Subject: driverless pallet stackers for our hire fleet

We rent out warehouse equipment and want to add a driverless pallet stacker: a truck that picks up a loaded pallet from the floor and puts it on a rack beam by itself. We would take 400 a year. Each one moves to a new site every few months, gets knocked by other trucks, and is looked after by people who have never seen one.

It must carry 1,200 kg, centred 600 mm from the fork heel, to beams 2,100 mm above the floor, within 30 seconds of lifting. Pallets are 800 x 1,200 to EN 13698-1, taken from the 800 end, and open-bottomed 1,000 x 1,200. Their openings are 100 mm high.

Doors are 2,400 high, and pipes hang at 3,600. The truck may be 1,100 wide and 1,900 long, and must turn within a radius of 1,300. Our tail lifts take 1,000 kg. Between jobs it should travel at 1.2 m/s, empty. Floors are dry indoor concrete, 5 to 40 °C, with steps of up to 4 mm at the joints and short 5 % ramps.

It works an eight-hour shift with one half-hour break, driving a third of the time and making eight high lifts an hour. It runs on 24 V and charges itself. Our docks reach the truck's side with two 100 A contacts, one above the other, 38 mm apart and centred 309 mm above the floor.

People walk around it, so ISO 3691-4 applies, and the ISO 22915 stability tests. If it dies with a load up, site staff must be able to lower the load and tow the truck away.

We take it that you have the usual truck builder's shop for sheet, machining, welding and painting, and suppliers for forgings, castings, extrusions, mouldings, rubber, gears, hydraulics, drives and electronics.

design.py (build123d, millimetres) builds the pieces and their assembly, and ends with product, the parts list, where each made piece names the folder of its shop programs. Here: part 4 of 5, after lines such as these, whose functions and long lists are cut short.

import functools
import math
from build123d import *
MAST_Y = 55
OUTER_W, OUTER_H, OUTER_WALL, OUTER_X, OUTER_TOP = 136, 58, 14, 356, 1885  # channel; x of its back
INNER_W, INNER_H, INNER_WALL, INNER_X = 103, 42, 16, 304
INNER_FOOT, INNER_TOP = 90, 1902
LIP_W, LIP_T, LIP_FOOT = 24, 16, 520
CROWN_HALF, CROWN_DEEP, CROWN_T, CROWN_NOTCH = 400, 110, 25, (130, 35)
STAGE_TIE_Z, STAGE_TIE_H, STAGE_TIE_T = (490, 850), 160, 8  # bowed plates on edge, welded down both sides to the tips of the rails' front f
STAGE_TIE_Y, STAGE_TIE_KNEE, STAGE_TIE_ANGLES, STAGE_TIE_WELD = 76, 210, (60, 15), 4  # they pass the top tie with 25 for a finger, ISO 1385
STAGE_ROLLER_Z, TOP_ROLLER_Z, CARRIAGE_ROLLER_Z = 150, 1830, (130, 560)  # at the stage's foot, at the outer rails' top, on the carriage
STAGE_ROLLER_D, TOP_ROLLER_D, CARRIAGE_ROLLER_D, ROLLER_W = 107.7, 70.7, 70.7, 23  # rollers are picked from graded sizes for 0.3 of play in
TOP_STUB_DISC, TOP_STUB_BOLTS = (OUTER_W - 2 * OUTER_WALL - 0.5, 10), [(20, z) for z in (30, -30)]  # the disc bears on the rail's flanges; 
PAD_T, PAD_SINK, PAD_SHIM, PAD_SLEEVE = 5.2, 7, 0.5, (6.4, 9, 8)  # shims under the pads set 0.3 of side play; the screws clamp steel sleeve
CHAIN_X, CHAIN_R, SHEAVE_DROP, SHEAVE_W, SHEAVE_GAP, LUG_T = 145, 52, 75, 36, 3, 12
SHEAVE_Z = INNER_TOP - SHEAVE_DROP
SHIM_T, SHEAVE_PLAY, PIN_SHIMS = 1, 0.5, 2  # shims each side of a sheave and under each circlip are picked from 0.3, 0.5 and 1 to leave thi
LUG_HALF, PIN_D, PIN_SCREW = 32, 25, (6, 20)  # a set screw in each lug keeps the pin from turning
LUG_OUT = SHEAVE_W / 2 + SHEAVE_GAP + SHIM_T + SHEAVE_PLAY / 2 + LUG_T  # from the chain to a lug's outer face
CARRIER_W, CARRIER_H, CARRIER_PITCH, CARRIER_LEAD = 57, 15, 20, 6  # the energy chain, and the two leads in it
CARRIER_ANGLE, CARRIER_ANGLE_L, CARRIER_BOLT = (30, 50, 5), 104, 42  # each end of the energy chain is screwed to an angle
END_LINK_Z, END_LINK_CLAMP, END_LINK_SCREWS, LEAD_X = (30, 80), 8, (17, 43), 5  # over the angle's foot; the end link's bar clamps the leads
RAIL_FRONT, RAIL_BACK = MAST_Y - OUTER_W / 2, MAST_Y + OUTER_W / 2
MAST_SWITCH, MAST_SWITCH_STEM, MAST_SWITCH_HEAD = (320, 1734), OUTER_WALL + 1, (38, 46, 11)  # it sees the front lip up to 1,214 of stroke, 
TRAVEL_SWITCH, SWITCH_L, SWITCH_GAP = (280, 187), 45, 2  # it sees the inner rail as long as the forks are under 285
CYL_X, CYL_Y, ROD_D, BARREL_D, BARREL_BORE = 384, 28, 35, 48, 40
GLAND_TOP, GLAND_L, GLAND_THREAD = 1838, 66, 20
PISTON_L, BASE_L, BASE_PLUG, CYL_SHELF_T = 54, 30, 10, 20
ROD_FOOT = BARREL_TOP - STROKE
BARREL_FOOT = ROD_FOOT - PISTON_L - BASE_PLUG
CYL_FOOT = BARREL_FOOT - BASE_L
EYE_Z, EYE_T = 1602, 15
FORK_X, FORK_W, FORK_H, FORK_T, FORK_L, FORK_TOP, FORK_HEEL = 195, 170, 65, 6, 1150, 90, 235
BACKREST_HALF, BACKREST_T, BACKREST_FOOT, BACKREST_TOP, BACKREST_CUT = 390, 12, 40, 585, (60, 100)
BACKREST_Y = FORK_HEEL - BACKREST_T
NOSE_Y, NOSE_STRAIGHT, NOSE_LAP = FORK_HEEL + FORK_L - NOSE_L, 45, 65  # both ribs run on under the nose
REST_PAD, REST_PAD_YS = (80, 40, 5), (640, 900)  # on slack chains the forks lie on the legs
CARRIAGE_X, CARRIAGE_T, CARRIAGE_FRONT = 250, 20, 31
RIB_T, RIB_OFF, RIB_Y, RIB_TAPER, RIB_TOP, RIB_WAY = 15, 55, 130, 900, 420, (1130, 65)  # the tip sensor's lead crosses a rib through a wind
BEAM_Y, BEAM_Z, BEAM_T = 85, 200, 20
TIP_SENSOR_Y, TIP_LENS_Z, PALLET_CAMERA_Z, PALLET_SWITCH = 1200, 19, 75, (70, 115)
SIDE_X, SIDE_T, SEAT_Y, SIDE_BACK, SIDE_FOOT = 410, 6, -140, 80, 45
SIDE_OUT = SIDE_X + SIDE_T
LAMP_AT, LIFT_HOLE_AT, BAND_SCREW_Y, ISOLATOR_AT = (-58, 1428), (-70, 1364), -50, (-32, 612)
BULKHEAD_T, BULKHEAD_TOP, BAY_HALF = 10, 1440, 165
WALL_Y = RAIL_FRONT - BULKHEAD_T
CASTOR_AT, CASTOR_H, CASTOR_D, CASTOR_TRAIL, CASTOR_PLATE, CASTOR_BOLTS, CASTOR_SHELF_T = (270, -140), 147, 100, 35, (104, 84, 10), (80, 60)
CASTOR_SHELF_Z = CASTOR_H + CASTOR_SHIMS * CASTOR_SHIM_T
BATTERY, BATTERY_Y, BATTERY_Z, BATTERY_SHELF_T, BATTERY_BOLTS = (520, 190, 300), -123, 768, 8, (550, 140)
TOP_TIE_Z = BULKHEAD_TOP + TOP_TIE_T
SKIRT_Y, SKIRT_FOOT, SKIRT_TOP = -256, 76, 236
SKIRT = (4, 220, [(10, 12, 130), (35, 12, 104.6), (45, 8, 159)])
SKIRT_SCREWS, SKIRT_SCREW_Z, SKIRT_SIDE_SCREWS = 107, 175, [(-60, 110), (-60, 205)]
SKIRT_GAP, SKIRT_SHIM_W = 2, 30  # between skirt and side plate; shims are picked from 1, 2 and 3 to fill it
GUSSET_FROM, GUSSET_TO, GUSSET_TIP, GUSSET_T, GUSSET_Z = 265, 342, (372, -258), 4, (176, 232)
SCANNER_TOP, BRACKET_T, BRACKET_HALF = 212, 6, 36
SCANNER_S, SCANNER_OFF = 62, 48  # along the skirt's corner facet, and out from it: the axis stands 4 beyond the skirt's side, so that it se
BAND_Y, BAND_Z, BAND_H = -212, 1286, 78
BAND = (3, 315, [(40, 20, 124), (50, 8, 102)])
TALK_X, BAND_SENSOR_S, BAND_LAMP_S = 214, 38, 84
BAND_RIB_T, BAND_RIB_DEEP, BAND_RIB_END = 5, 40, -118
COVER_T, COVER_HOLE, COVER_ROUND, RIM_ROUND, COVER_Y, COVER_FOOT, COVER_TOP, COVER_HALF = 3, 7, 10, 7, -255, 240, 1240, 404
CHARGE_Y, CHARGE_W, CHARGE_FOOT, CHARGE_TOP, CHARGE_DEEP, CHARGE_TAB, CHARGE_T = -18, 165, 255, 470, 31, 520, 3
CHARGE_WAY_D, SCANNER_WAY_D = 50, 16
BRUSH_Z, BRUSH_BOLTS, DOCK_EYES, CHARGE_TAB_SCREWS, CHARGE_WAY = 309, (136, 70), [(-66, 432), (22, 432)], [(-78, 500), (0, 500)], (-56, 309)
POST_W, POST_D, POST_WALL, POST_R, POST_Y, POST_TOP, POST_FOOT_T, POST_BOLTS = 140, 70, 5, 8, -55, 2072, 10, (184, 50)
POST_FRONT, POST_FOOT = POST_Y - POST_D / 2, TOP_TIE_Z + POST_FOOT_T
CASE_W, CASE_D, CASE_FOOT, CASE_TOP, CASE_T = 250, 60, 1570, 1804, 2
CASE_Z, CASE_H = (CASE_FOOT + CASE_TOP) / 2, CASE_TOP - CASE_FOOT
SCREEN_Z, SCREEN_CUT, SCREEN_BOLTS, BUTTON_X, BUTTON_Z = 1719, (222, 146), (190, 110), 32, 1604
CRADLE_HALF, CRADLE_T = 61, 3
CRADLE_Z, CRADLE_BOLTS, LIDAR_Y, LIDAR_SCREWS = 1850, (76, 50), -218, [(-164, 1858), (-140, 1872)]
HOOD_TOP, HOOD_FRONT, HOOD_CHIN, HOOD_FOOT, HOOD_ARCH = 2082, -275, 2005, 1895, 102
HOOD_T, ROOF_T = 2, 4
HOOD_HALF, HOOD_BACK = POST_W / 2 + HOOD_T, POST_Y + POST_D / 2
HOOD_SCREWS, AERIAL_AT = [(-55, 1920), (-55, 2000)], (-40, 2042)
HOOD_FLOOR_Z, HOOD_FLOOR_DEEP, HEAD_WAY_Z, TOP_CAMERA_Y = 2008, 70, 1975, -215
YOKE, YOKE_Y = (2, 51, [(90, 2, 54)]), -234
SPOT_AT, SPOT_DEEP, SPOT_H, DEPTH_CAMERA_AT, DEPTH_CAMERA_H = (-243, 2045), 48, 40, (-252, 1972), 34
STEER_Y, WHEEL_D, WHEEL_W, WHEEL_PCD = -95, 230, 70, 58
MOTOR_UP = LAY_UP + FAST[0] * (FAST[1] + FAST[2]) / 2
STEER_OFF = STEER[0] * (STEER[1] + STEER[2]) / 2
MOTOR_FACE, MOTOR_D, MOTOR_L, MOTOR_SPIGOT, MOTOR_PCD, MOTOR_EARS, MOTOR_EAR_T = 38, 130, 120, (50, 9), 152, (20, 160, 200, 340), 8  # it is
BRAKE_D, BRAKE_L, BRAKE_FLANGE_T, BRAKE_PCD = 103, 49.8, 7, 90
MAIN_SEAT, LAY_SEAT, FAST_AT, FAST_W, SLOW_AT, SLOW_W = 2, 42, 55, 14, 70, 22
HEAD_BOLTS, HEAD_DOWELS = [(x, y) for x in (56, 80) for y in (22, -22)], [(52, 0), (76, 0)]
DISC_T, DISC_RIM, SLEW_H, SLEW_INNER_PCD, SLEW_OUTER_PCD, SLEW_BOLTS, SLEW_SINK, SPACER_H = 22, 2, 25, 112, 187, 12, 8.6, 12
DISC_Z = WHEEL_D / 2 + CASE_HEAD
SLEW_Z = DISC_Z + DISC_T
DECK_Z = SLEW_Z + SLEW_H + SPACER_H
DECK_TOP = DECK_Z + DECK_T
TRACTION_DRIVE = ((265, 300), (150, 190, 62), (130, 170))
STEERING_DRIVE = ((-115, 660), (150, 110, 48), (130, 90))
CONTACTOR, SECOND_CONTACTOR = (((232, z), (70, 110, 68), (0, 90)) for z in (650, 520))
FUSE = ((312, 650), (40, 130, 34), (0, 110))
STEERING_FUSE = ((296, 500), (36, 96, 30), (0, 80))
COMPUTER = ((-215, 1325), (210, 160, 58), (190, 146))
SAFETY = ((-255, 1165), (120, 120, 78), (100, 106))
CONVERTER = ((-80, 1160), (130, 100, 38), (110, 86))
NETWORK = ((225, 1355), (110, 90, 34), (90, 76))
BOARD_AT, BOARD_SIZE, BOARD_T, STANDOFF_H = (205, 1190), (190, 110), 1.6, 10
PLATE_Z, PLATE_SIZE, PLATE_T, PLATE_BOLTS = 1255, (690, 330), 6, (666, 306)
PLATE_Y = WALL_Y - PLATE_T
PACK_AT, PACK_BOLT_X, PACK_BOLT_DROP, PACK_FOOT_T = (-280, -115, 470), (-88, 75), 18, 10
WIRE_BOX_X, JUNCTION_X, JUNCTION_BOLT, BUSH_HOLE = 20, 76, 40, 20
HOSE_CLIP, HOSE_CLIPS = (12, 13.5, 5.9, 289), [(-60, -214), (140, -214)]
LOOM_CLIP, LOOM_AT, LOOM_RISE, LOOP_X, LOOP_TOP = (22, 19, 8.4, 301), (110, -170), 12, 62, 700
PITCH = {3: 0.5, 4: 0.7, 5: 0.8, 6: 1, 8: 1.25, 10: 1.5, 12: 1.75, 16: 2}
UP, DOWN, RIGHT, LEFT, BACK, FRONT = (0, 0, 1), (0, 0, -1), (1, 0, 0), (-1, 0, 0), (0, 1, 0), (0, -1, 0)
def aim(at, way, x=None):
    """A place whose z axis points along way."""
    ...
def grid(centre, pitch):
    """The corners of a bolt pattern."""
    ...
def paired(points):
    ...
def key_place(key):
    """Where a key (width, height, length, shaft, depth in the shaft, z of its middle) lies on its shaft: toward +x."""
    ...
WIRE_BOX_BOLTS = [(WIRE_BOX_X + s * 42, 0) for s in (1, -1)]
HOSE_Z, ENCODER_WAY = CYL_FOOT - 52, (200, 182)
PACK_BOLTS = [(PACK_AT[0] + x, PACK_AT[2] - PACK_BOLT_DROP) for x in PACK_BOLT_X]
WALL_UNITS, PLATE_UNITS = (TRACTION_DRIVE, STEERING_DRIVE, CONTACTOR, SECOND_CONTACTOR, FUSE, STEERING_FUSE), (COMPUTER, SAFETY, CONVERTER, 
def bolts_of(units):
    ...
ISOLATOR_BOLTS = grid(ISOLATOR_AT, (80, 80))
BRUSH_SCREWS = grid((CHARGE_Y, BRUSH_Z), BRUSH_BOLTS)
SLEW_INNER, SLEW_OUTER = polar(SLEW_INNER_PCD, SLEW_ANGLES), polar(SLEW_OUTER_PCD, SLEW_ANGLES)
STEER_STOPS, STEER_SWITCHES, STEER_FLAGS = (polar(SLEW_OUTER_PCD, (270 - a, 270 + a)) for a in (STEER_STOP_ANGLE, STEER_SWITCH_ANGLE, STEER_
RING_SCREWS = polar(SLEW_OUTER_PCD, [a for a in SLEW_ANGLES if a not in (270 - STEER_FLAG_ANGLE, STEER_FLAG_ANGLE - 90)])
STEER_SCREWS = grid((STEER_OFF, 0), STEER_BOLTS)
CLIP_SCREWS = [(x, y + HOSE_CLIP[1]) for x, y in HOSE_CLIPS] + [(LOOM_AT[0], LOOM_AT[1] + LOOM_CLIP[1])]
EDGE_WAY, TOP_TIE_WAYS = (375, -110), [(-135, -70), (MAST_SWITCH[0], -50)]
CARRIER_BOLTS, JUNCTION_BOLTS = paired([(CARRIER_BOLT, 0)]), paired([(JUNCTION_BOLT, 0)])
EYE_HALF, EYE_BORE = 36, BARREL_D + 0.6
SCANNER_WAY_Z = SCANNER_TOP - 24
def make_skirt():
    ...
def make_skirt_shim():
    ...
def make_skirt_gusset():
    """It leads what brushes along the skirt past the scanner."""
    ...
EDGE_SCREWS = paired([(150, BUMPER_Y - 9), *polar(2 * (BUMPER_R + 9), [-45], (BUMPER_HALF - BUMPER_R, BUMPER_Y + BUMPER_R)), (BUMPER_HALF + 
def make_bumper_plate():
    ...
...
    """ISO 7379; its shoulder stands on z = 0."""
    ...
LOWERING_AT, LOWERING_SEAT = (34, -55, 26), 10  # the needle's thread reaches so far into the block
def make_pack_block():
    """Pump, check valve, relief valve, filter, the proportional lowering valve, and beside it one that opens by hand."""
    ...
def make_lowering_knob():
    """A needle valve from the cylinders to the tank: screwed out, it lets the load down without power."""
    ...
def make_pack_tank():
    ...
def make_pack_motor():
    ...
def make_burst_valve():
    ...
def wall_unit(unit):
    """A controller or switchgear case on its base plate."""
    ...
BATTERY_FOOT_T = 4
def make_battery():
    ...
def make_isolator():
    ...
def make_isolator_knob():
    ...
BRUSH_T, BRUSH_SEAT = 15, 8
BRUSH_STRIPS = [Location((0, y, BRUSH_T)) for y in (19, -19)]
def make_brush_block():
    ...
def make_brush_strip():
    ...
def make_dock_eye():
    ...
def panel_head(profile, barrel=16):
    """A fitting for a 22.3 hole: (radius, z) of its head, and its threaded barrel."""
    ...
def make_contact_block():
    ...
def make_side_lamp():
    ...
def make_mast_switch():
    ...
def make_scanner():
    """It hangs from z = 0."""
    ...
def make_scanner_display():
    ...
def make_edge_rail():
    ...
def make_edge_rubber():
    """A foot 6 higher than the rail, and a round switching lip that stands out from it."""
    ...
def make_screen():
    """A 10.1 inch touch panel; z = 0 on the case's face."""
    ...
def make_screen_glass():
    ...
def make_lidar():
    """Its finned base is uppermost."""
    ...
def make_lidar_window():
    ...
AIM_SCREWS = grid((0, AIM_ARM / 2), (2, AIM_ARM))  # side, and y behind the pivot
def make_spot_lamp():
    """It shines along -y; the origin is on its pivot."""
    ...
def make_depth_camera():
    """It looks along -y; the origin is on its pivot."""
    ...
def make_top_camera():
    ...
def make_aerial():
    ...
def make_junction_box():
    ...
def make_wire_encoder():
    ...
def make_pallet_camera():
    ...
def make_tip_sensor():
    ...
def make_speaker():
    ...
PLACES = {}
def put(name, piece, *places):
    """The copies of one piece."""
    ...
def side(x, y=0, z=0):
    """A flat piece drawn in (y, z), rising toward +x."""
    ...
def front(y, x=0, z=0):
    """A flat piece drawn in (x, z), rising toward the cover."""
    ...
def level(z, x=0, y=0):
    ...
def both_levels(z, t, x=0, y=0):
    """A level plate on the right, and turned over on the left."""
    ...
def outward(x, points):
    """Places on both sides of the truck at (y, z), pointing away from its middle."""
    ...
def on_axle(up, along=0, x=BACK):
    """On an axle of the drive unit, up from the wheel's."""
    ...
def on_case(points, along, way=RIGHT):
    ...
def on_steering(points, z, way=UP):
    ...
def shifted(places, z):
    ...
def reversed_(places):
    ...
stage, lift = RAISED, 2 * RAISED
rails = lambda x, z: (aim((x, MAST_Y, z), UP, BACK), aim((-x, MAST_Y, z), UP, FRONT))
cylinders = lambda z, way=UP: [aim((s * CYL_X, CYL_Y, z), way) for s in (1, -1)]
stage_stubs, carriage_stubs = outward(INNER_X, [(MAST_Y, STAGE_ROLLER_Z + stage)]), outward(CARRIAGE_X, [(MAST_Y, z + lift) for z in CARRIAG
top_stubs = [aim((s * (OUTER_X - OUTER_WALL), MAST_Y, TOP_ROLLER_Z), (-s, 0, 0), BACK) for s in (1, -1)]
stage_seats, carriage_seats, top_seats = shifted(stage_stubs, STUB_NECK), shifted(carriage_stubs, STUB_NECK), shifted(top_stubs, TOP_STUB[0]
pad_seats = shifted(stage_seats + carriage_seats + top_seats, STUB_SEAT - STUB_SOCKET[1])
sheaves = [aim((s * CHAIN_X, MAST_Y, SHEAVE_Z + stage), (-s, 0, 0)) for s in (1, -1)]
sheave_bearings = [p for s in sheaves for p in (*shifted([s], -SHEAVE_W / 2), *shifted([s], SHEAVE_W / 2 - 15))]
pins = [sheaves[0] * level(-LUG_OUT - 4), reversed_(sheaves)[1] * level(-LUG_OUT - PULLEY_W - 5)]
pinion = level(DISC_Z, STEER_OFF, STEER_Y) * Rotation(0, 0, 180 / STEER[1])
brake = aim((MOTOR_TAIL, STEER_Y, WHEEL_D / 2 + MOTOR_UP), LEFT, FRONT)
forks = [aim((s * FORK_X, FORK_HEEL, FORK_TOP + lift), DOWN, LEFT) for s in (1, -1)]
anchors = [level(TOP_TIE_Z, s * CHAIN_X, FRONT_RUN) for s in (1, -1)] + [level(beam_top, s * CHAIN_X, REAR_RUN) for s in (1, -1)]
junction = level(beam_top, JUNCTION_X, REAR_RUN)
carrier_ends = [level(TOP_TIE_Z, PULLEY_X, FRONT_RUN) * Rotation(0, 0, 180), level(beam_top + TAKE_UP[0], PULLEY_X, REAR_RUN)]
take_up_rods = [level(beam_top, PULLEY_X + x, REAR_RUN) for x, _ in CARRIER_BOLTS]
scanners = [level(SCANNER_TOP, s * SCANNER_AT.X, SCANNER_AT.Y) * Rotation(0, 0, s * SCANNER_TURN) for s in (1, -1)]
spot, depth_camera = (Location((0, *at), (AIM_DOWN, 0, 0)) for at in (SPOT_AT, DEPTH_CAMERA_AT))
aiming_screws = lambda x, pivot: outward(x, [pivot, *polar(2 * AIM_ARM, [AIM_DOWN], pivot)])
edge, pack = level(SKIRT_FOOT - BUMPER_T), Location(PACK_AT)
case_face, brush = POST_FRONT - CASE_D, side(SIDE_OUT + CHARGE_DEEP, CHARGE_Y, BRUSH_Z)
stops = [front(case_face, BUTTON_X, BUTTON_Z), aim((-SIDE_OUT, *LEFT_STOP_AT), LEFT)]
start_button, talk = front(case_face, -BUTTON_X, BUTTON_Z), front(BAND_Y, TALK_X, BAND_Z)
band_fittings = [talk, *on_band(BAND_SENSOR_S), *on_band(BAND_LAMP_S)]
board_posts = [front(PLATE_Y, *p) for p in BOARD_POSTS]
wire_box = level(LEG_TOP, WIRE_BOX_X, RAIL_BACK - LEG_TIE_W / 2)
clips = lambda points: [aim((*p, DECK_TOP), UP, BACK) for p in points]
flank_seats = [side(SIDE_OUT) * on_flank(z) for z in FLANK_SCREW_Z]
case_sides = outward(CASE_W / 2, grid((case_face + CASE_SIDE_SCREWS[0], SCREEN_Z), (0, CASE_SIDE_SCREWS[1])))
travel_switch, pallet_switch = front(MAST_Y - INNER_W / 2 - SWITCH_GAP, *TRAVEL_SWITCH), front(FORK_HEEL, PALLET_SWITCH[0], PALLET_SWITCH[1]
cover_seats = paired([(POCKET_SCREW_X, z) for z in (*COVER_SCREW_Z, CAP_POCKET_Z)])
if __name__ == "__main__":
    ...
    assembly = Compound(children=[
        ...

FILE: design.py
        *put("Motor screw", cap_screw(6, 20), *on_case(MOTOR_SCREWS, MOTOR_FACE - MOTOR_EAR_T, LEFT)),  # Motor screw
        *put("Motor key", parallel_key(MOTOR_KEY), on_axle(MOTOR_UP, 0, UP) * key_place(MOTOR_KEY)),  # Motor key
        *put("Motor pinion", make_motor_pinion(), on_axle(MOTOR_UP, FAST_AT - 1, UP)),  # Motor pinion
        *put("Motor circlip", circlip(MOTOR_CLIP[0], 1, 3.3), on_axle(MOTOR_UP, MOTOR_CLIP[1] + 0.05)),  # Motor circlip
        *put("Brake key", parallel_key(BRAKE_KEY), on_axle(MOTOR_UP, 0, UP) * key_place(BRAKE_KEY)),  # Brake key
        *put("Brake rotor", make_brake_rotor(), aim(brake.position, LEFT, UP)),  # Brake rotor
        *put("Brake flange", make_brake_flange(), brake),  # Brake flange
        *put("Brake body", make_brake_body(), brake),  # Brake body
        *put("Brake release", make_brake_release(), brake),  # Brake release
        *put("Brake screw", cap_screw(5, 60), *(brake * level(BRAKE_L, *p) for p in BRAKE_SCREWS)),  # Brake screw

        *put("Steering disc", make_steering_disc(), level(DISC_Z, 0, STEER_Y)),  # Steering disc
        *put("Head dowel", ring(0, 8, 20), *on_steering(HEAD_DOWELS, DISC_Z - HEAD_DOWEL_DEEP + 1)),  # Head dowel
        *put("Head screw", cap_screw(10, 22), *on_steering(HEAD_BOLTS, SLEW_Z - DISC_SINK)),  # Head screw
        *put("Slewing outer ring", make_slew_outer(), level(SLEW_Z, 0, STEER_Y)),  # Slewing outer ring
        *put("Slewing inner ring", make_slew_inner(), level(SLEW_Z, 0, STEER_Y)),  # Slewing inner ring
        *put("Ring screw", cap_screw(8, 30), *on_steering(RING_SCREWS, SLEW_Z + SLEW_H - SLEW_SINK)),  # Ring screw
        *put("Flag bush", make_flag_bush(), *on_steering(STEER_FLAGS, SLEW_Z + SLEW_H - SLEW_SINK)),  # Flag bush
        *put("Flag screw", cap_screw(8, 40), *on_steering(STEER_FLAGS, SLEW_Z + SLEW_H + 1)),  # Flag screw
        *put("Slewing spacer", make_slew_spacer(), level(SLEW_Z + SLEW_H, 0, STEER_Y)),  # Slewing spacer
        *put("Deck screw", cap_screw(8, 50), *on_steering(SLEW_INNER, DECK_TOP)),  # Deck screw
        *put("Steering stop", cap_screw(10, 16), *on_steering(STEER_STOPS, DECK_Z, DOWN)),  # Steering stop
        *put("Limit switch", ring(0, 12, SWITCH_L), *on_steering(STEER_SWITCHES, DECK_Z - 1.5)),  # Limit switch
        *put("Switch nut", nut(12), *on_steering(STEER_SWITCHES, DECK_TOP), front(WALL_Y, *TRAVEL_SWITCH), pallet_switch * level(BACKREST_T)),  # Switch nut
        *put("Steering motor", make_steering_motor(), level(DECK_TOP, STEER_OFF, STEER_Y)),  # Steering motor
        *put("Steering rotor", make_steering_rotor(), level(DECK_TOP, STEER_OFF, STEER_Y)),  # Steering rotor
        *put("Steering output", make_steering_output(), pinion),  # Steering output
        *put("Steering knob", make_steering_knob(), level(DECK_TOP + STEER_KNOB_Z, STEER_OFF, STEER_Y)),  # Steering knob
        *put("Steering screw", cap_screw(6, 20), *on_steering(STEER_SCREWS, DECK_TOP + 10)),  # Steering screw
        *put("Steering key", parallel_key(STEER_KEY), pinion * key_place(STEER_KEY)),  # Steering key
        *put("Steering pinion", make_steering_pinion(), pinion),  # Steering pinion
        *put("Pinion washer", ring(6.6, 30, 2), *reversed_([pinion])),  # Pinion washer
        *put("Pinion screw", cap_screw(6, 16), *reversed_(shifted([pinion], -2))),  # Pinion screw

        *put("Cylinder base", make_cylinder_base(), *cylinders(CYL_FOOT - BASE_SPIGOT)),  # Cylinder base
        *put("Cylinder barrel", make_cylinder_barrel(), *cylinders(BARREL_FOOT)),  # Cylinder barrel
        *put("Gland", make_gland(), *cylinders(GLAND_TOP - GLAND_L)),  # Gland
        *put("Rod guide", guide_ring(ROD_D + GUIDE_PLAY, GUIDE_GROOVE[0]), *cylinders(GLAND_TOP - GLAND_L + GUIDE_GROOVE[1] + 0.1)),  # Rod guide
        *put("Rod seal", lip_seal(ROD_D, SEAL_GROOVE[0], 7, 0.7), *cylinders(GLAND_TOP - GLAND_L + SEAL_GROOVE[1] + SEAL_GROOVE[2], DOWN)),  # Rod seal
        *put("Wiper", make_wiper(), *cylinders(GLAND_TOP - GLAND_L + WIPER_GROOVE[1])),  # Wiper
        *put("Piston rod", make_piston_rod(), *cylinders(ROD_FOOT + stage)),  # Piston rod
        *put("Piston", make_piston(), *cylinders(ROD_FOOT - PISTON_L + stage)),  # Piston
        *put("Piston seal", piston_seal(PISTON_GROOVE[0], BARREL_BORE, 7, 0.7), *cylinders(ROD_FOOT - PISTON_L + sum(PISTON_GROOVE[1:]) + stage, DOWN)),  # Piston seal
        *put("Piston guide", guide_ring(PISTON_GUIDE[0], BARREL_BORE - GUIDE_PLAY), *cylinders(ROD_FOOT - PISTON_L + PISTON_GUIDE[1] + 0.1 + stage)),  # Piston guide
        *put("Rod screw", cap_screw(12, 45), *cylinders(INNER_TOP + CROWN_T + stage)),  # Rod screw
        *put("Base circlip", circlip(BASE_CLIP[0], 1.5, 5), *cylinders(CYL_FOOT - BASE_SPIGOT + BASE_CLIP[1] + 0.05)),  # Base circlip
        *put("Burst valve", make_burst_valve(), *cylinders(CYL_FOOT - BASE_SPIGOT, DOWN)),  # Burst valve
        *put("Eye screw", set_screw(6, 20), *(front(CYL_Y - BARREL_D / 2 - 20, s * CYL_X, EYE_Z + EYE_T / 2) for s in (1, -1))),  # Eye screw
        *put("Eye nut", nut(6), *(front(CYL_Y - EYE_HALF, s * CYL_X, EYE_Z + EYE_T / 2) for s in (1, -1))),  # Eye nut

        *put("Inner rail", make_inner_rail(), *rails(INNER_X, INNER_FOOT + stage)),  # Inner rail

        *put("Rail lip", make_rail_lip(), *(aim((s * INNER_X, MAST_Y + k * INNER_W / 2, (INNER_TOP if s == k else LIP_FOOT) + stage), (0, 0, -s * k), (s, 0, 0)) for k in (-1, 1) for s in (1, -1))),  # Rail lip
        *put("Crown", make_crown(), level(INNER_TOP + stage)),  # Crown
        *put("Crown rib", make_crown_rib(), front(CROWN_DEEP + 4, 0, INNER_TOP + CROWN_T + stage)),  # Crown rib
        *put("Stage tie", make_stage_tie(), *(front(STAGE_TIE_Y, 0, z + stage) for z in STAGE_TIE_Z)),  # Stage tie
        *put("Sheave lug", make_sheave_lug(), *(side(s * CHAIN_X + x, MAST_Y, SHEAVE_Z + stage) for s in (1, -1) for x in (-LUG_OUT, LUG_OUT - LUG_T))),  # Sheave lug
        *put("Roller stub", make_roller_stub(), *shifted(stage_stubs + carriage_stubs, -STUB[0][1])),  # Roller stub
        *put("Top stub", make_top_stub(), *top_stubs),  # Top stub
        *put("Top stub screw", cap_screw(8, 22), *outward(OUTER_X, [(MAST_Y + y, TOP_ROLLER_Z + z) for y, z in TOP_STUB_BOLTS])),  # Top stub screw
        *put("Stage roller hub", make_roller_hub(), *stage_seats),  # Stage roller hub
        *put("Stage roller", mast_roller(STAGE_ROLLER_D), *stage_seats),  # Stage roller
        *put("Carriage roller hub", make_roller_hub(), *carriage_seats),  # Carriage roller hub
        *put("Carriage roller", mast_roller(CARRIAGE_ROLLER_D), *carriage_seats),  # Carriage roller
        *put("Top roller hub", make_roller_hub(), *top_seats),  # Top roller hub
        *put("Top roller", mast_roller(TOP_ROLLER_D), *top_seats),  # Top roller
        *put("Pad shim", ring(12.06, 18, PAD_SHIM), *pad_seats),  # Pad shim
        *put("Side pad", make_side_pad(), *shifted(pad_seats, PAD_SHIM)),  # Side pad
        *put("Pad sleeve", ring(*PAD_SLEEVE), *pad_seats),  # Pad sleeve
        *put("Pad screw", button_screw(6, 16), *shifted(pad_seats, PAD_SLEEVE[2])),  # Pad screw
        *put("Sheave", make_sheave(), *shifted(sheaves, -SHEAVE_W / 2)),  # Sheave
        *put("Sheave bearing inner", inner_ring(6205), *sheave_bearings),  # Sheave bearing inner
        *put("Sheave bearing outer", outer_ring(6205), *sheave_bearings),  # Sheave bearing outer
        *put("Sheave spacer", make_sheave_spacer(), *(p for z in (SHEAVE_W / 2, -SHEAVE_W / 2 - SHEAVE_GAP, -SHEAVE_GAP, 0) for p in shifted(sheaves, z))),  # Sheave spacer
        *put("Sheave shim", ring(25.06, 35, SHIM_T), *shifted(sheaves, SHEAVE_W / 2 + SHEAVE_GAP), *shifted(sheaves, -SHEAVE_W / 2 - SHEAVE_GAP - SHIM_T)),  # Sheave shim
        *put("Pin shim", ring(25.06, 35, SHIM_T), *(pin * level(clip[1] - SHEAVE_PLAY - k * SHIM_T) for k in range(PIN_SHIMS, 0, -1) for pin, clip in zip(pins, (SHEAVE_PIN_CLIP, PULLEY_PIN_CLIP)))),  # Pin shim
        *put("Sheave pin", make_sheave_pin(), pins[0]),  # Sheave pin
        *put("Pulley pin", make_pulley_pin(), pins[1]),  # Pulley pin
        *put("Pin screw", set_screw(*PIN_SCREW), *(lug * aim((PIN_D / 2 - 0.01 + PIN_SCREW[1], 0, LUG_T / 2), RIGHT) for lug in PLACES["Sheave lug"])),  # Pin screw
        *put("Cable pulley", make_cable_pulley(), *shifted(sheaves[1:], LUG_OUT + 0.5)),  # Cable pulley
        *put("Pin circlip", circlip(SHEAVE_PIN_CLIP[0], 1.2, 4.4), *(pin * level(clip[1] + 0.05) for pin, clip in zip(pins, (SHEAVE_PIN_CLIP, PULLEY_PIN_CLIP)))),  # Pin circlip

        *put("Backrest", make_backrest(), front(FORK_HEEL, 0, lift)),  # Backrest
        *put("Carriage cheek", make_carriage_cheek(), side(CARRIAGE_X - CARRIAGE_T, 0, lift), side(-CARRIAGE_X, 0, lift)),  # Carriage cheek
        *put("Carriage beam", make_carriage_beam(), level(BEAM_Z + lift)),  # Carriage beam
        *put("Fork rib", make_fork_rib(), *(side(s * FORK_X + x, 0, lift) for s in (1, -1) for x in (RIB_OFF, -RIB_OFF - RIB_T))),  # Fork rib
        *put("Fork", make_fork(), *forks),  # Fork
        *put("Fork nose", make_fork_nose(), *(f * level(0, 0, NOSE_Y - FORK_HEEL) for f in forks)),  # Fork nose
        *put("Rest pad", make_rest_pad(), *(f * level(FORK_T, 0, y - FORK_HEEL) for f in forks for y in REST_PAD_YS)),  # Rest pad
        *put("Pallet switch", ring(0, 12, SWITCH_L), pallet_switch),  # Pallet switch
        *put("Tip sensor", make_tip_sensor(), *(f * level(FORK_T, 0, TIP_BOLTS[0][1]) for f in forks)),  # Tip sensor
        *put("Tip screw", flat_screw(4, 16), *(f * aim((*p, 0.22), DOWN) for f in forks for p in TIP_BOLTS)),  # Tip screw
        *put("Pallet camera", make_pallet_camera(), front(BACKREST_Y, 0, PALLET_CAMERA_Z + lift)),  # Pallet camera
        *put("Pallet camera screw", cap_screw(5, 12), *(front(BACKREST_Y - 3, x, z + lift) for x, z in CAMERA_BOLTS)),  # Pallet camera screw
        *put("Chain anchor", make_chain_anchor(), *anchors),  # Chain anchor
        *put("Anchor lock nut", nut(16), *anchors),  # Anchor lock nut
        *put("Anchor nut", nut(16), *reversed_(shifted(anchors, -BEAM_T))),  # Anchor nut
        *put("Carrier bracket", make_carrier_bracket(), *carrier_ends),  # Carrier bracket
        *put("Carrier screw", cap_screw(8, 22), *(carrier_ends[0] * level(CARRIER_ANGLE[2], *p) for p in CARRIER_BOLTS)),  # Carrier screw
        *put("End link", make_end_link(), *carrier_ends),  # End link
        *put("End link screw", button_screw(4, 8), *(end * aim((x, 3 - CARRIER_H / 2, z), BACK) for end in carrier_ends for x, z in paired([END_LINK_SCREWS]))),  # End link screw
        *put("Carrier spring", make_carrier_spring(), *shifted(take_up_rods, TAKE_UP_SEAT - TAKE_UP_FITTED)),  # Carrier spring
        *put("Take-up washer", ring(*TAKE_UP_WASHER), *shifted(take_up_rods, TAKE_UP_SEAT)),  # Take-up washer
        *put("Take-up screw", make_shoulder_screw(), *take_up_rods),  # Take-up screw
        *put("Junction box", make_junction_box(), junction),  # Junction box
        *put("Junction screw", cap_screw(5, 12), *(junction * level(3, *p) for p in JUNCTION_BOLTS)),  # Junction screw
        *put("Height encoder", make_wire_encoder(), wire_box),  # Height encoder
        *put("Encoder screw", cap_screw(5, 10), *(wire_box * level(3, x - WIRE_BOX_X) for x, _ in WIRE_BOX_BOLTS)),  # Encoder screw
        *put("Mast switch", make_mast_switch(), front(RAIL_FRONT, *MAST_SWITCH)),  # Mast switch
        *put("Travel switch", ring(0, 12, SWITCH_L), travel_switch),  # Travel switch

        *put("Pack block", make_pack_block(), pack),  # Pack block
        *put("Lowering knob", make_lowering_knob(), pack),  # Lowering knob
        *put("Pack tank", make_pack_tank(), pack),  # Pack tank
        *put("Pack motor", make_pack_motor(), pack),  # Pack motor
        *put("Pack screw", cap_screw(10, 20), *(front(WALL_Y - PACK_FOOT_T, *p) for p in PACK_BOLTS)),  # Pack screw
        *put("Traction controller", wall_unit(TRACTION_DRIVE), front(WALL_Y, *TRACTION_DRIVE[0])),  # Traction controller
        *put("Steering drive", wall_unit(STEERING_DRIVE), front(WALL_Y, *STEERING_DRIVE[0])),  # Steering drive
        *put("Main contactor", wall_unit(CONTACTOR), front(WALL_Y, *CONTACTOR[0]), front(WALL_Y, *SECOND_CONTACTOR[0])),  # Main contactor
        *put("Main fuse", wall_unit(FUSE), front(WALL_Y, *FUSE[0])),  # Main fuse
        *put("Steering fuse", wall_unit(STEERING_FUSE), front(WALL_Y, *STEERING_FUSE[0])),  # Steering fuse
        *put("Wall screw", cap_screw(6, 12), *(front(WALL_Y - 4, *p) for p in bolts_of(WALL_UNITS))),  # Wall screw
        *put("Battery", make_battery(), level(BATTERY_Z, 0, BATTERY_Y)),  # Battery
        *put("Battery screw", cap_screw(8, 12), *(level(BATTERY_Z + BATTERY_FOOT_T, *p) for p in grid((0, BATTERY_Y), BATTERY_BOLTS))),  # Battery screw
        *put("Controller plate", make_controller_plate(), front(WALL_Y)),  # Controller plate
        *put("Plate screw", cap_screw(6, 14), *(front(PLATE_Y, *p) for p in grid((0, PLATE_Z), PLATE_BOLTS))),  # Plate screw
        *put("Computer", wall_unit(COMPUTER), front(PLATE_Y, *COMPUTER[0])),  # Computer
        *put("Safety controller", wall_unit(SAFETY), front(PLATE_Y, *SAFETY[0])),  # Safety controller
        *put("Converter", wall_unit(CONVERTER), front(PLATE_Y, *CONVERTER[0])),  # Converter
        *put("Network switch", wall_unit(NETWORK), front(PLATE_Y, *NETWORK[0])),  # Network switch
        *put("Unit screw", cap_screw(4, 8), *(front(PLATE_Y - 3, *p) for p in bolts_of(PLATE_UNITS))),  # Unit screw
        *put("Standoff", make_standoff(), *board_posts),  # Standoff
        *put("Stop board", make_stop_board(), front(PLATE_Y - STANDOFF_H, *BOARD_AT)),  # Stop board
        *put("Board screw", cap_screw(3, 6), *shifted(board_posts, STANDOFF_H + BOARD_T)),  # Board screw

        *put("Cable bush", cable_bush(BUSH_HOLE), front(WALL_Y, *ENCODER_WAY), level(CASTOR_SHELF_Z + CASTOR_SHELF_T, -EDGE_WAY[0], EDGE_WAY[1]), *(p for at in TOP_TIE_WAYS for p in (level(TOP_TIE_Z, *at), aim((*at, BULKHEAD_TOP), DOWN)))),  # Cable bush
        *put("Charge grommet", grommet(CHARGE_WAY_D, 42, SIDE_T), side(SIDE_OUT, *CHARGE_WAY)),  # Charge grommet
        *put("Scanner grommet", grommet(SCANNER_WAY_D, 12, SKIRT[0], 1.2), *(s * front(SCANNER_OFF, 0, SCANNER_WAY_Z - SCANNER_TOP) for s in scanners)),  # Scanner grommet
        *put("Post bush", cable_bush(POST_WAY_D), *(front(POST_FRONT, 0, z) for z in POST_WAYS)),  # Post bush
        *put("Hose clip", clip_band(HOSE_CLIP), *clips(HOSE_CLIPS)),  # Hose clip
        *put("Hose clip liner", clip_liner(HOSE_CLIP), *clips(HOSE_CLIPS)),  # Hose clip liner
        *put("Loom clip", clip_band(LOOM_CLIP), *clips([LOOM_AT])),  # Loom clip
        *put("Loom clip liner", clip_liner(LOOM_CLIP), *clips([LOOM_AT])),  # Loom clip liner
        *put("Clip screw", button_screw(5, 10), *(level(DECK_TOP + CLIP_LEGS, *p) for p in CLIP_SCREWS)),  # Clip screw

        *put("Isolator", make_isolator(), side(SIDE_OUT, *ISOLATOR_AT)),  # Isolator
        *put("Isolator knob", make_isolator_knob(), side(SIDE_OUT, *ISOLATOR_AT)),  # Isolator knob
        *put("Isolator screw", button_screw(5, 10), *(side(SIDE_OUT + 5, *p) for p in ISOLATOR_BOLTS)),  # Isolator screw
        *put("Charge housing", make_charge_housing(), side(SIDE_OUT)),  # Charge housing
        *put("Dock eye", make_dock_eye(), *(side(SIDE_OUT + CHARGE_DEEP, *p) for p in DOCK_EYES)),  # Dock eye
        *put("Tab screw", button_screw(5, 8), *(side(SIDE_OUT + CHARGE_T, *p) for p in CHARGE_TAB_SCREWS)),  # Tab screw
        *put("Flank screw", button_screw(4, 8), *flank_seats),  # Flank screw
        *put("Charge block", make_brush_block(), brush),  # Charge block
        *put("Charge strip", make_brush_strip(), *(brush * place for place in BRUSH_STRIPS)),  # Charge strip
        *put("Charge screw", cap_screw(6, 45), *(side(SIDE_OUT + CHARGE_DEEP + BRUSH_SEAT, *p) for p in BRUSH_SCREWS)),  # Charge screw
        *put("Side lamp", make_side_lamp(), *outward(SIDE_OUT, [LAMP_AT])),  # Side lamp
        *put("Stop button", panel_head([(14.7, 0), (14.7, 11), (9, 11), (9, 20), (20, 23), (20, 33), (15, 38), (0, 39)]), *stops),  # Stop button
        *put("Stop contacts", make_contact_block(), *reversed_(shifted(stops[:1], -CASE_T) + shifted(stops[1:], -SIDE_T))),  # Stop contacts

        *put("Skirt", make_skirt(), aim((0, SKIRT_Y, SKIRT_FOOT), BACK)),  # Skirt
        *put("Bumper plate", make_bumper_plate(), edge),  # Bumper plate
        *put("Scanner bracket", make_scanner_bracket(), *scanners),  # Scanner bracket
        *put("Skirt gusset", make_skirt_gusset(), *(p for z in GUSSET_Z for p in both_levels(z, GUSSET_T))),  # Skirt gusset
        *put("Skirt shim", make_skirt_shim(), side(SIDE_OUT), side(-SIDE_OUT - SKIRT_GAP)),  # Skirt shim
        *put("Skirt screw", button_screw(6, 12), *(front(SKIRT_Y, s * SKIRT_SCREWS, SKIRT_SCREW_Z) for s in (1, -1)), *outward(SIDE_OUT + SKIRT_GAP + SKIRT[0], SKIRT_SIDE_SCREWS)),  # Skirt screw
        *put("Edge rail", make_edge_rail(), edge),  # Edge rail
        *put("Edge rubber", make_edge_rubber(), edge),  # Edge rubber
        *put("Edge screw", button_screw(5, 16), *(level(SKIRT_FOOT, *p) for p in EDGE_SCREWS)),  # Edge screw
        *put("Scanner", make_scanner(), *scanners),  # Scanner
        *put("Scanner display", make_scanner_display(), *scanners),  # Scanner display
        *put("Scanner screw", button_screw(4, 12), *(s * level(BRACKET_T, *p) for s in scanners for p in SCANNER_BOLTS)),  # Scanner screw

        *put("Post foot", make_post_foot(), level(TOP_TIE_Z, 0, POST_Y)),  # Post foot
        *put("Post", make_post(), level(POST_FOOT, 0, POST_Y)),  # Post
        *put("Post screw", cap_screw(10, 25), *(level(POST_FOOT, *p) for p in grid((0, POST_Y), POST_BOLTS))),  # Post screw
        *put("Screen case", make_screen_case(), aim((0, case_face, CASE_Z), BACK)),  # Screen case
        *put("Screen back", make_screen_back(), aim((0, POST_FRONT, CASE_Z), FRONT, UP)),  # Screen back
        *put("Case screw", button_screw(5, 8), *(front(POST_FRONT - CASE_T, *p) for p in CASE_SCREWS)),  # Case screw
        *put("Case side screw", button_screw(4, 8), *case_sides),  # Case side screw
        *put("Case side nut", nut(4), *reversed_(shifted(case_sides, -CASE_T))),  # Case side nut
        *put("Screen", make_screen(), front(case_face, 0, SCREEN_Z)),  # Screen
        *put("Screen glass", make_screen_glass(), front(case_face, 0, SCREEN_Z)),  # Screen glass
        *put("Screen screw", button_screw(4, 8), *(aim((x, POST_FRONT, z), BACK) for x, z in grid((0, SCREEN_Z), SCREEN_BOLTS))),  # Screen screw
        *put("Start button", panel_head([(15, 0), (15, 6), (13, 8), (0, 9)]), start_button),  # Start button
        *put("Start contacts", make_contact_block(), *reversed_(shifted([start_button], -CASE_T))),  # Start contacts
        *put("Cradle back", make_cradle_back(), front(POST_FRONT, 0, CRADLE_Z)),  # Cradle back
        *put("Cradle cheek", make_cradle_cheek(), side(CRADLE_HALF - CRADLE_T), side(-CRADLE_HALF)),  # Cradle cheek
        *put("Cradle screw", button_screw(5, 8), *(front(POST_FRONT - CRADLE_T, *p) for p in CRADLE_SCREWS)),  # Cradle screw
        *put("Lidar", make_lidar(), level(CRADLE_Z, 0, LIDAR_Y)),  # Lidar
        *put("Lidar window", make_lidar_window(), level(CRADLE_Z, 0, LIDAR_Y)),  # Lidar window
        *put("Lidar screw", button_screw(5, 10), *outward(CRADLE_HALF, LIDAR_SCREWS)),  # Lidar screw
        *put("Hood roof", make_hood_roof(), level(HOOD_TOP - ROOF_T)),  # Hood roof
        *put("Hood cheek", make_hood_cheek(), side(POST_W / 2), side(-HOOD_HALF)),  # Hood cheek
        *put("Hood floor", make_hood_floor(), level(HOOD_FLOOR_Z, 0, YOKE_Y)),  # Hood floor
        *put("Hood screw", button_screw(5, 8), *outward(HOOD_HALF, HOOD_SCREWS)),  # Hood screw
        *put("Spot lamp", make_spot_lamp(), spot),  # Spot lamp
        *put("Spot lens", ring(0, 22, 3), spot * front(-SPOT_DEEP / 2)),  # Spot lens
        *put("Spot screw", button_screw(5, 10), *aiming_screws(HOOD_HALF, SPOT_AT)),  # Spot screw
        *put("Camera yoke", make_camera_yoke(), aim((0, YOKE_Y, HOOD_FLOOR_Z), DOWN, LEFT)),  # Camera yoke
        *put("Yoke screw", button_screw(4, 6), *(aim((x, YOKE_Y + y, HOOD_FLOOR_Z - YOKE[0]), DOWN) for x, y in YOKE_BOLTS)),  # Yoke screw
        *put("Depth camera", make_depth_camera(), depth_camera),  # Depth camera
        *put("Depth camera screw", button_screw(4, 8), *aiming_screws(YOKE[1], DEPTH_CAMERA_AT)),  # Depth camera screw
        *put("Top camera", make_top_camera(), level(HOOD_TOP, 0, TOP_CAMERA_Y)),  # Top camera
        *put("Top camera screw", button_screw(4, 8), *(level(HOOD_TOP + 3, *p) for p in TOP_CAMERA_BOLTS)),  # Top camera screw
        *put("Aerial", make_aerial(), *(aim((s * HOOD_HALF, *AERIAL_AT), (s, 0, 0), FRONT) for s in (1, -1))),  # Aerial

        *put("Band", make_band(), aim((0, BAND_Y, BAND_Z), BACK)),  # Band
        *put("Band rib", make_band_rib(), level(BAND_Z - BAND_H / 2), level(BAND_Z + BAND_H / 2 - BAND_RIB_T)),  # Band rib
        *put("Band screw", button_screw(5, 16), *outward(SIDE_OUT, [(BAND_SCREW_Y, BAND_Z)])),  # Band screw
        *put("Band nut", nut(5), *reversed_(outward(SIDE_X - BAND[0], [(BAND_SCREW_Y, BAND_Z)]))),  # Band nut
        *put("Speaker", make_speaker(), aim((0, BAND_Y + BAND[0], BAND_Z), BACK)),  # Speaker
        *put("Microphone", ring(0, 44, 8), aim((-TALK_X, BAND_Y + BAND[0], BAND_Z), BACK)),  # Microphone
        *put("Talk button", panel_head([(22, 0), (21, 3), (15, 4), (14, 7), (0, 8)], 24), talk),  # Talk button
        *put("Band sensor", panel_head([(15, 0), (13, 6), (0, 6)], 24), *band_fittings[1:3]),  # Band sensor
        *put("Band lamp", panel_head([(20, 0), (18, 3), (0, 4)], 24), *band_fittings[3:]),  # Band lamp
        *put("Fitting nut", ring(22, 29, 6), *reversed_(shifted(band_fittings, -BAND[0]))),  # Fitting nut
        *put("Cover", make_cover(), Location()),  # Cover
        *put("Cap", make_cap(), Location()),  # Cap
        *put("Cover washer", ring(6, 13, 1.5), *(front(SEAT_Y - COVER_T, *p) for p in cover_seats)),  # Cover washer
        *put("Cover screw", button_screw(6, 12), *(front(SEAT_Y - COVER_T - 1.5, *p) for p in cover_seats)),  # Cover screw
    ])

    BLACK, RED = "#26272b paint", "#d8202f plastic"
    S235, S355, DC01, C45, CASE_STEEL, SHAFT_STEEL = "mild steel S235", "structural steel S355", "steel DC01", "steel C45", "case-hardening steel 16MnCr5", "alloy steel 42CrMo4"

    female = lambda d, start, way, length, pitch=None: {"male": False, "d": d, "pitch": pitch or PITCH[d], "from": list(start), "to": list(Vector(start) + Vector(way) * length)}
    male = lambda *thread: {**female(*thread), "male": True}
    unit = lambda name, material, finish, grams, *threads: {"bought": name, "material": material, "finish": finish, "grams": grams, **({"threads": list(threads)} if threads else {})}

    made = {
        (S235, BLACK): ["Bulkhead", "Right side plate", "Left side plate", "Cheek", "Front bar", "Deck ledge", "Deck", "Drive guard", "Castor shelf", "Battery shelf", "Top tie", "Cover lug", "Cylinder shelf", "Cylinder eye",
                        "Housing lug", "Skirt", "Bumper plate", "Scanner bracket", "Skirt gusset", "Post foot", "Post", "Carrier bracket"],
        (S355, BLACK): ["Right leg", "Left leg", "Leg tie", "Right rail", "Left rail", "Inner rail", "Rail lip", "Crown", "Stage tie", "Sheave lug", "Roller stub", "Backrest", "Carriage cheek",
                        "Carriage beam", "Fork rib", "Fork", "Fork nose", "Rest pad", "Crown rib", "Lifting eye", "Cylinder base", "Cylinder barrel"],
        (S355, "zinc steel"): ["Rocker"],
        (DC01, "zinc steel"): ["Castor shim", "Skirt shim", "Deck shim"],
        ("spring steel", "steel"): ["Carrier spring"],
        (DC01, BLACK): ["Screen case", "Screen back", "Hood roof", "Hood cheek", "Hood floor", "Camera yoke"],
        (DC01, "#d8202f paint"): ["Cradle back", "Cradle cheek"],
        ("cast iron", BLACK): ["Gear case", "Gear lid"],
        ("ductile iron", "blackened steel"): ["Gland"],
        (C45, "zinc steel"): ["Load axle", "Pivot axle", "Top stub", "Sheave pin", "Slewing spacer"],
        (C45, "blackened steel"): ["Sheave", "Pulley pin"],
        ("free-cutting steel 11SMnPb30", "zinc steel"): ["Sheave spacer", "Flag bush"],
        ("free-cutting steel 11SMnPb30", "steel"): ["Shaft sleeve"],
        (SHAFT_STEEL, "steel"): ["Wheel shaft", "Steering disc", "Steering pinion"],
        (CASE_STEEL, "steel"): ["Wheel gear", "Lay shaft", "Lay gear", "Motor pinion"],
        ("hardened shaft steel", "chrome"): ["Piston rod"],
        ("ductile iron", "steel"): ["Piston"],
        ("acetal (POM)", "white plastic"): ["Side pad", "Cable pulley"],
        ("aluminium 5052-H32", "aluminium"): ["Controller plate"],
        ("ABS", RED): ["Cover", "Cap"],
        ("ABS", "#303134 plastic"): ["Band", "Band rib"],
        ("ABS V0", "#26272b plastic"): ["Charge housing"],
        ("FR4", "green"): ["Stop board"],
    }
    # Screws in the drive unit, legs, mast and carriage, and the pistons and glands, go in with threadlocker.
    standard = {
        "ISO4762 M3x6": ["Board screw"], "ISO4762 M4x8": ["Unit screw"], "ISO4762 M5x10": ["Encoder screw"], "ISO4762 M5x12": ["Pallet camera screw", "Junction screw"], "ISO4762 M5x60": ["Brake screw"],
        "ISO4762 M6x12": ["Wall screw"], "ISO4762 M6x14": ["Plate screw"], "ISO4762 M6x16": ["Pinion screw"], "ISO4762 M6x20": ["Lid screw", "Motor screw", "Steering screw"], "ISO4762 M6x45": ["Charge screw"],
        "ISO4762 M8x12": ["Battery screw"], "ISO4762 M8x22": ["Wheel screw", "Top stub screw", "Carrier screw"], "ISO4762 M8x30": ["Ring screw", "Castor screw"], "ISO4762 M8x40": ["Flag screw"], "ISO4762 M8x50": ["Deck screw"],
        "ISO4762 M10x16": ["Steering stop"], "ISO4762 M10x20": ["Pack screw"], "ISO4762 M10x22": ["Head screw"], "ISO4762 M10x25": ["Post screw"],
        "ISO4762 M12x45": ["Rod screw", "Deck bolt"], "ISO10642 M4x16": ["Tip screw"], "ISO7380 M6x16": ["Pad screw"], "ISO4026 M6x16": ["Rocker stop"], "ISO4026 M6x20": ["Eye screw", "Pin screw"], "ORING 46x2": ["Motor O-ring"],
        "ISO7380 M4x6": ["Yoke screw"], "ISO7380 M4x8": ["Top camera screw", "Screen screw", "End link screw", "Depth camera screw", "Flank screw", "Case side screw"], "ISO7380 M4x12": ["Scanner screw"], "ISO7380 M5x8": ["Case screw", "Cradle screw", "Hood screw", "Tab screw"],
        "ISO7380 M5x10": ["Isolator screw", "Lidar screw", "Spot screw", "Clip screw"], "ISO7380 M5x16": ["Edge screw", "Band screw"], "ISO7380 M6x12": ["Cover screw", "Skirt screw"],
        "ISO4032 M4": ["Case side nut"], "ISO4032 M5": ["Band nut"], "ISO4032 M6": ["Eye nut"], "ISO4035 M12x1": ["Switch nut"], "ISO4032 M16": ["Anchor nut", "Anchor lock nut"], "ISO2338 6x18": ["Lid dowel"], "ISO2338 8x20": ["Head dowel"],
        "BEARING 6202": ["Lay bearing inner", "Lay bearing outer"], "BEARING 6203": ["Load bearing inner", "Load bearing outer"],
        "BEARING 6204": ["Tail bearing inner", "Tail bearing outer"], "BEARING 6205": ["Sheave bearing inner", "Sheave bearing outer"],
    }
    black_screws = ["Isolator screw", "Tab screw", "Lidar screw", "Spot screw", "Hood screw", "Cover screw", "Band screw", "Edge screw", "Scanner screw", "Rod screw", "Depth camera screw", "Top camera screw", "Skirt screw", "Flank screw", "Case side screw", "Top stub screw"]

    LOAD_WHEEL, DRIVE_WHEEL = "polyurethane load wheel 80 x 60, 500 kg", "polyurethane drive wheel 230 x 70, five holes on 58, 1000 kg"
    CASTOR, MAIN_BEARING = "coil-sprung swivel castor, top plate 104 x 84, 100 x 42 polyurethane, preload 400 N, travel 12, 300 kg on its stop", "ball bearing 6206 C3, 30 x 62 x 16"
    MOTOR, BRAKE = "traction motor 24 V 1.2 kW, 3000 rpm, 3.8 N m, 11 N m peak, with two-channel safety encoder", "spring-applied brake 8 N m, 24 V 25 W, bore 14, 103 x 49.8 with its steel flange and a lockable hand release"
    SLEWING, SERVO = "bolted crossed roller bearing 90 x 210 x 25, static 76.8 kN", "steering servo motor 24 V 400 W, 3000 rpm, absolute encoder, with planetary reducer 40 to 1 and a hand knob on its rear shaft end"
    STAGE_ROLLER, TOP_ROLLER, CARRIAGE_ROLLER = (f"mast roller bearing 30 x {d} x {ROLLER_W}" for d in (STAGE_ROLLER_D, TOP_ROLLER_D, CARRIAGE_ROLLER_D))
    PACK = "hydraulic power pack 24 V 2 kW, 3.2 ml a turn, 140 bar, 6 l tank, with starting relay, check, relief, proportional lowering and manual emergency lowering valves"
    needle = 8, tuple(Vector(LOWERING_AT) + (0, LOWERING_SEAT, 0)), FRONT, LOWERING_SEAT + 8, 1
    ISOLATOR, BRUSH = "emergency battery disconnect switch 48 V 250 A", "charging brush plate, two poles, 100 A"
    STOP, START = "short emergency stop button for a 22.3 hole, 40 mm mushroom, two opening contacts", "short start button for a 22.3 hole, one closing contact, lit 24 V"
    EDGE, SCANNER = "safety switch edge 38 mm on its aluminium rail, two channels", "safety laser scanner 24 V 4 W, 270 degrees"
    SCREEN, LIDAR, SPOT = "touch panel 10.1 inch, 24 V 10 W", "3D navigation lidar 24 V 8 W", "warning spot lamp, LED, 24 V 10 W"
    barrel = lambda length: male(22, (0, 0, 0), DOWN, length, 1.5)
    bought = {
        "Load wheel core": unit(LOAD_WHEEL, "steel", "steel", 850), "Load wheel tyre": unit(LOAD_WHEEL, "polyurethane", "#4a4648 plastic", 155),
        "Axle pin": unit("spring pin ISO 8752 3 x 30", "spring steel", "blackened steel", 1), "Pivot pin": unit("spring pin ISO 8752 4 x 40", "spring steel", "blackened steel", 2.5),
        "Axle spacer": unit("shim ring 17 x 24 x 1, steel, DIN 988", "steel", "steel", 1.8), "Rocker bush": unit("wrapped plain bush ISO 3547 15 x 17 x 8, steel with PTFE", "steel", "steel", 3),
        "Castor plate": unit(CASTOR, "steel", "zinc steel", 850), "Castor fork": unit(CASTOR, "steel", BLACK, 1200), "Castor arm": unit(CASTOR, "steel", BLACK, 580),
        "Castor spring": unit(CASTOR, "spring steel", "zinc steel", 48), "Castor wheel": unit(CASTOR, "polyurethane on iron", "#3a3638 plastic", 950),
        "Main bearing inner": unit(MAIN_BEARING, "bearing steel", "steel", 70), "Main bearing outer": unit(MAIN_BEARING, "bearing steel", "steel", 130),
        "Wheel seal": unit("rotary shaft seal 35 x 52 x 7, type A, nbr", "rubber", "black rubber", 18), "Motor seal": unit("rotary shaft seal 15 x 26 x 7, type A, nbr", "rubber", "black rubber", 6),
        "End cap": unit("gearbox end cap seal 28 x 4, nbr on steel", "rubber", "black rubber", 4),
        **{name: unit(f"round-ended key DIN 6885, {w} x {h}, {length} long", C45, "steel", round(w * h * length / 140, 1))
           for name, (w, h, length, *_) in (("Wheel key", WHEEL_KEY), ("Lay key", LAY_KEY), ("Motor key", MOTOR_KEY), ("Brake key", BRAKE_KEY), ("Steering key", STEER_KEY))},
        **{name: unit(f"shaft circlip DIN 471 {size}", "spring steel", "blackened steel", grams)
           for name, size, grams in (("Wheel circlip", "30 x 1.5", 3.3), ("Base circlip", "30 x 1.5", 3.3), ("Motor circlip", "12 x 1", 0.5), ("Pin circlip", "25 x 1.2", 1.8))},
        "Wheel core": unit(DRIVE_WHEEL, "cast iron", "dark grey paint", 4600), "Drive tyre": unit(DRIVE_WHEEL, "polyurethane", "#d99a1c plastic", 1100),
        "Traction motor": unit(MOTOR, "aluminium", "aluminium", 1900, *(female(5, (*p, MOTOR_TAIL), UP, 13) for p in BRAKE_SCREWS)),
        "Traction stator": unit(MOTOR, "electrical steel and copper", "copper", 3200), "Traction encoder": unit(MOTOR, "plastic", "black plastic", 40), "Traction rotor": unit(MOTOR, "steel", "steel", 1800),
        "Brake body": unit(BRAKE, S235, "zinc steel", 1356), "Brake flange": unit(BRAKE, C45, "steel", 410), "Brake rotor": unit(BRAKE, "steel hub, aluminium disc with linings", "black plastic", 144),
        "Brake release": unit(BRAKE, "steel", "red paint", 90), "Lowering knob": unit(PACK, "steel and plastic", "red plastic", 30, male(*needle)),
        "Slewing outer ring": unit(SLEWING, "bearing steel", "steel", 2900), "Slewing inner ring": unit(SLEWING, "bearing steel", "steel", 2000, *(female(8, (*p, SLEW_H), DOWN, SLEW_H) for p in SLEW_INNER)),
        "Limit switch": unit("inductive proximity switch M12, flush, 3 mm, 24 V", "brass", "nickel", 30, male(12, (0, 0, 0), UP, SWITCH_L, 1)),
        "Travel switch": unit("inductive safety switch M12, flush, 4 mm, 24 V, two channels", "brass", "nickel", 30, male(12, (0, 0, 0), UP, SWITCH_L, 1)),
        "Pallet switch": unit("photoelectric proximity switch M12, 50 mm, 24 V", "brass", "nickel", 30, male(12, (0, 0, 0), UP, SWITCH_L, 1)),
        "Steering motor": unit(SERVO, "aluminium", BLACK, 2200), "Steering rotor": unit(SERVO, "steel", "steel", 450), "Steering knob": unit(SERVO, "plastic", "#e8c21a plastic", 20), "Steering output": unit(SERVO, "steel", "steel", 1200, female(6, (0, 0, 0.5), UP, 17.5)),
        "Pinion washer": unit("end washer 6.6 x 30 x 2", "steel", "zinc steel", 10),
        "Rod seal": unit("hydraulic rod seal 35 x 45 x 7, polyurethane u-cup, 400 bar", "rubber", "blue rubber", 4), "Wiper": unit("rod wiper 35 x 43 x 5, lip 8 high, ISO 6195 A, nbr", "rubber", "black rubber", 2),
        "Piston seal": unit("hydraulic piston seal 40 x 30 x 7, polyurethane u-cup, 400 bar", "rubber", "blue rubber", 3),
        **{name: unit(f"split guide ring 35 x 40 x 9.5, fabric and resin, for a {place}", "phenolic laminate", "#8a6a3c plastic", 3.5) for name, place in (("Rod guide", "rod"), ("Piston guide", "piston"))},
        "Burst valve": unit("hose-burst valve with swivel elbow, M14 x 1.5, 250 bar", "steel", "zinc steel", 140, male(14, (0, 0, 0), DOWN, PORT_DEEP - 3, 1.5)),
        "Stage roller hub": unit(STAGE_ROLLER, "bearing steel", "steel", 165), "Stage roller": unit(STAGE_ROLLER, "bearing steel", "steel", 1300),
        "Top roller hub": unit(TOP_ROLLER, "bearing steel", "steel", 165), "Top roller": unit(TOP_ROLLER, "bearing steel", "steel", 550),
        "Carriage roller hub": unit(CARRIAGE_ROLLER, "bearing steel", "steel", 165), "Carriage roller": unit(CARRIAGE_ROLLER, "bearing steel", "steel", 380),
        "Chain anchor": unit("leaf chain anchor M16 for BL446, 60 kN", SHAFT_STEEL, "blackened steel", 300, male(16, (0, 0, -45), UP, 85)),
        "Tip sensor": unit("fork tip distance sensor 24 V, switching output", "plastic", "black plastic", 70, *(female(4, (x, 0, 0), UP, 13) for x, _ in TIP_BOLTS)),
        "Pallet camera": unit("3D pallet camera, power over Ethernet, 5 W", "aluminium", "dark grey paint", 260),
        "Junction box": unit("junction box with two M12 inlets and four M12 sockets, each wired through on cores of its own", "plastic", "black plastic", 120),
        "End link": unit("end bracket with strain relief for an energy chain 57 x 15, pitch 20, radius 38", "PA6-GF30", "black plastic", 25),
        "Take-up screw": unit("shoulder screw 8 x 100, M6, ISO 7379, 12.9", "steel", "blackened steel", 46, male(6, (0, 0, -2.4), DOWN, 8.6)),
        "Take-up washer": unit("large washer ISO 7093 M8, 8.4 x 24 x 2", "steel", "zinc steel", 6),
        **{name: unit("shim ring 25 x 35 x 1, steel, DIN 988", "steel", "steel", 3.7) for name in ("Sheave shim", "Pin shim")},
        "Height encoder": unit("draw-wire encoder 3 m, CAN, 24 V", "aluminium", "dark grey paint", 450),
        "Mast switch": unit("inductive proximity switch, flat head, M12 stem, 24 V", "plastic", "#26272b plastic", 60, male(12, (0, 0, 0), DOWN, MAST_SWITCH_STEM, 1)),
        "Pack block": unit(PACK, "aluminium", "aluminium", 4800, female(*needle)), "Pack tank": unit(PACK, "HDPE, with its oil", "#e6dfc4 plastic", 5800), "Pack motor": unit(PACK, "steel", BLACK, 8200),
        "Traction controller": unit("traction controller 24 V 250 A with key input, precharge, two-channel safe torque off and brake release contact, CAN", "aluminium", "#30343c plastic", 1700),
        "Steering drive": unit("servo drive 24 V 50 A peak with key input, precharge and two-channel safe torque off, CAN", "aluminium", "#30343c plastic", 700),
        "Main contactor": unit("main contactor 24 V 400 A with mirror contact", "plastic", "black plastic", 800), "Main fuse": unit("fuse holder with fuses 200 A, 15 A and 5 A", "plastic", "#7c2a1e plastic", 200),
        "Steering fuse": unit("fuse holder with fuse 40 A", "plastic", "#7c2a1e plastic", 70),
        "Battery": unit("lithium iron phosphate battery 24 V 150 Ah with management board, protection and thermistors", "steel", "#3b4a63 paint", 42000),
        "Computer": unit("navigation computer 24 V 45 W with inertial sensor, radio and sound", "aluminium", "aluminium", 1900),
        "Safety controller": unit("safety controller 24 V 6 W, two channels, with speed monitoring", "plastic", "#e8c21a plastic", 450),
        "Converter": unit("isolated DC converter 24 V to 24 V, 300 W", "aluminium", "aluminium", 600), "Network switch": unit("Ethernet switch with power over Ethernet, six ports, 24 V 4 W", "steel", "#3b4a63 paint", 300),
        "Standoff": unit("hexagon standoff M3 x 10, male and female", "brass", "brass", 2, male(3, (0, 0, 0), DOWN, 5), female(3, (0, 0, STANDOFF_H), DOWN, 7)),
        "Isolator": unit(ISOLATOR, "plastic", "black plastic", 520), "Isolator knob": unit(ISOLATOR, "plastic", "#e8392f plastic", 60),
        "Dock eye": unit("infrared docking sensor 24 V", "plastic", "black plastic", 10),
        "Charge block": unit(BRUSH, "nylon", "#2fc08c plastic", 260), "Charge strip": unit(BRUSH, "copper", "#d9d2bc paint", 55),
        "Side lamp": unit("signal lamp, LED, 24 V 2 W, M12 stem", "plastic", "#f3ead6 plastic", 30, male(12, (0, 0, 0), DOWN, 12, 1)),
        "Stop button": unit(STOP, "pa6", "red plastic", 28, barrel(16)), "Stop contacts": unit(STOP, "pa6", "grey plastic", 32, female(22, (0, 0, 0), UP, 16, 1.5)),
        "Start button": unit(START, "pa6", "white plastic", 18, barrel(16)), "Start contacts": unit(START, "pa6", "grey plastic", 30, female(22, (0, 0, 0), UP, 16, 1.5)),
        "Edge rail": unit(EDGE, "aluminium", "black paint", 1300, *(female(5, (*p, 0), DOWN, 10) for p in EDGE_SCREWS)), "Edge rubber": unit(EDGE, "rubber EPDM", "black rubber", 650),
        "Scanner": unit(SCANNER, "aluminium", "#17181b plastic", 260, *(female(4, (*p, 0), DOWN, 9) for p in SCANNER_BOLTS)), "Scanner display": unit(SCANNER, "plastic", "#a9cfe6 plastic", 2),
        "Screen": unit(SCREEN, "aluminium", "#55545a paint", 1100, *(female(4, (*p, CASE_T - CASE_D), UP, 10) for p in grid((0, 0), SCREEN_BOLTS))), "Screen glass": unit(SCREEN, "glass", "#b9c9d6 plastic", 75),
        "Lidar": unit(LIDAR, "aluminium", "#45474c paint", 750, *(female(5, (s * (CRADLE_HALF - CRADLE_T), y - LIDAR_Y, z - CRADLE_Z), (-s, 0, 0), 11) for y, z in LIDAR_SCREWS for s in (1, -1))),
        "Lidar window": unit(LIDAR, "plastic", "#101216 plastic", 120),
        "Spot lamp": unit(SPOT, "aluminium", "#17181b paint", 380, *(female(5, (s * POST_W / 2, y, 0), (-s, 0, 0), 11) for s, y in AIM_SCREWS)),
        "Spot lens": unit(SPOT, "glass", "#aab4c0 plastic", 3),
        "Depth camera": unit("depth camera 24 V 5 W", "aluminium", "#3a3b40 paint", 320, *(female(4, (s * (YOKE[1] - YOKE[0]), y, 0), (-s, 0, 0), 9) for s, y in AIM_SCREWS)),
        "Top camera": unit("ceiling camera 24 V 4 W", "aluminium", "#17181b paint", 210),
        "Aerial": unit("radio aerial 2.4 and 5 GHz, hinged, M12 stem", "plastic", "#26272b plastic", 25, male(12, (0, 0, 0), DOWN, 9, 1)),
        "Speaker": unit("loudspeaker 66 x 24, 8 ohm, 5 W", "steel", "black paint", 95), "Microphone": unit("microphone array, USB, 44 mm", "plastic", "black plastic", 12),
        "Talk button": unit("push button 22 mm, 44 mm bezel, 1 NO", "stainless steel", "stainless steel", 45, barrel(24)),
        "Band sensor": unit("ultrasonic sensor 22 mm, 24 V", "plastic", "#101216 plastic", 20, barrel(24)),
        "Band lamp": unit("signal lamp 22 mm, 40 mm lens, LED, 24 V", "plastic", "#9c7d88 plastic", 20, barrel(24)),
        "Cover washer": unit("captive rubber washer 6 x 13 x 1.5", "rubber EPDM", "black rubber", 0.2),
        "Oil plug": unit("screw plug DIN908 M10x1, steel, hexagon socket 5", S235, "zinc steel", 7, male(10, (0, 0, -1.5), DOWN, 6.5, 1)),
        "Plug ring": unit("flat sealing ring DIN 7603 10 x 14 x 1, copper, for M10", "copper, annealed", "copper", 0.6),
        "Pad shim": unit("shim ring 12 x 18 x 0.5, steel, DIN 988", "steel", "steel", 0.6),
        "Pad sleeve": unit("spacer sleeve 6.4 x 9 x 8, steel", "steel", "zinc steel", 2),
        **{name: unit(f"ribbed rubber cable bush for a {hole} mm hole, {hole} x {hole - 5}", "rubber", "black rubber", 2.5) for name, hole in (("Cable bush", BUSH_HOLE), ("Post bush", POST_WAY_D))},
        **{name: unit(f"rubber grommet for a {hole} mm hole, {hole} x {bore}, {panel} mm panel", "rubber", "black rubber", grams) | {"flexible": True} for name, hole, bore, panel, grams in
           (("Charge grommet", CHARGE_WAY_D, 42, SIDE_T, 9), ("Scanner grommet", SCANNER_WAY_D, 12, SKIRT[0], 1))},
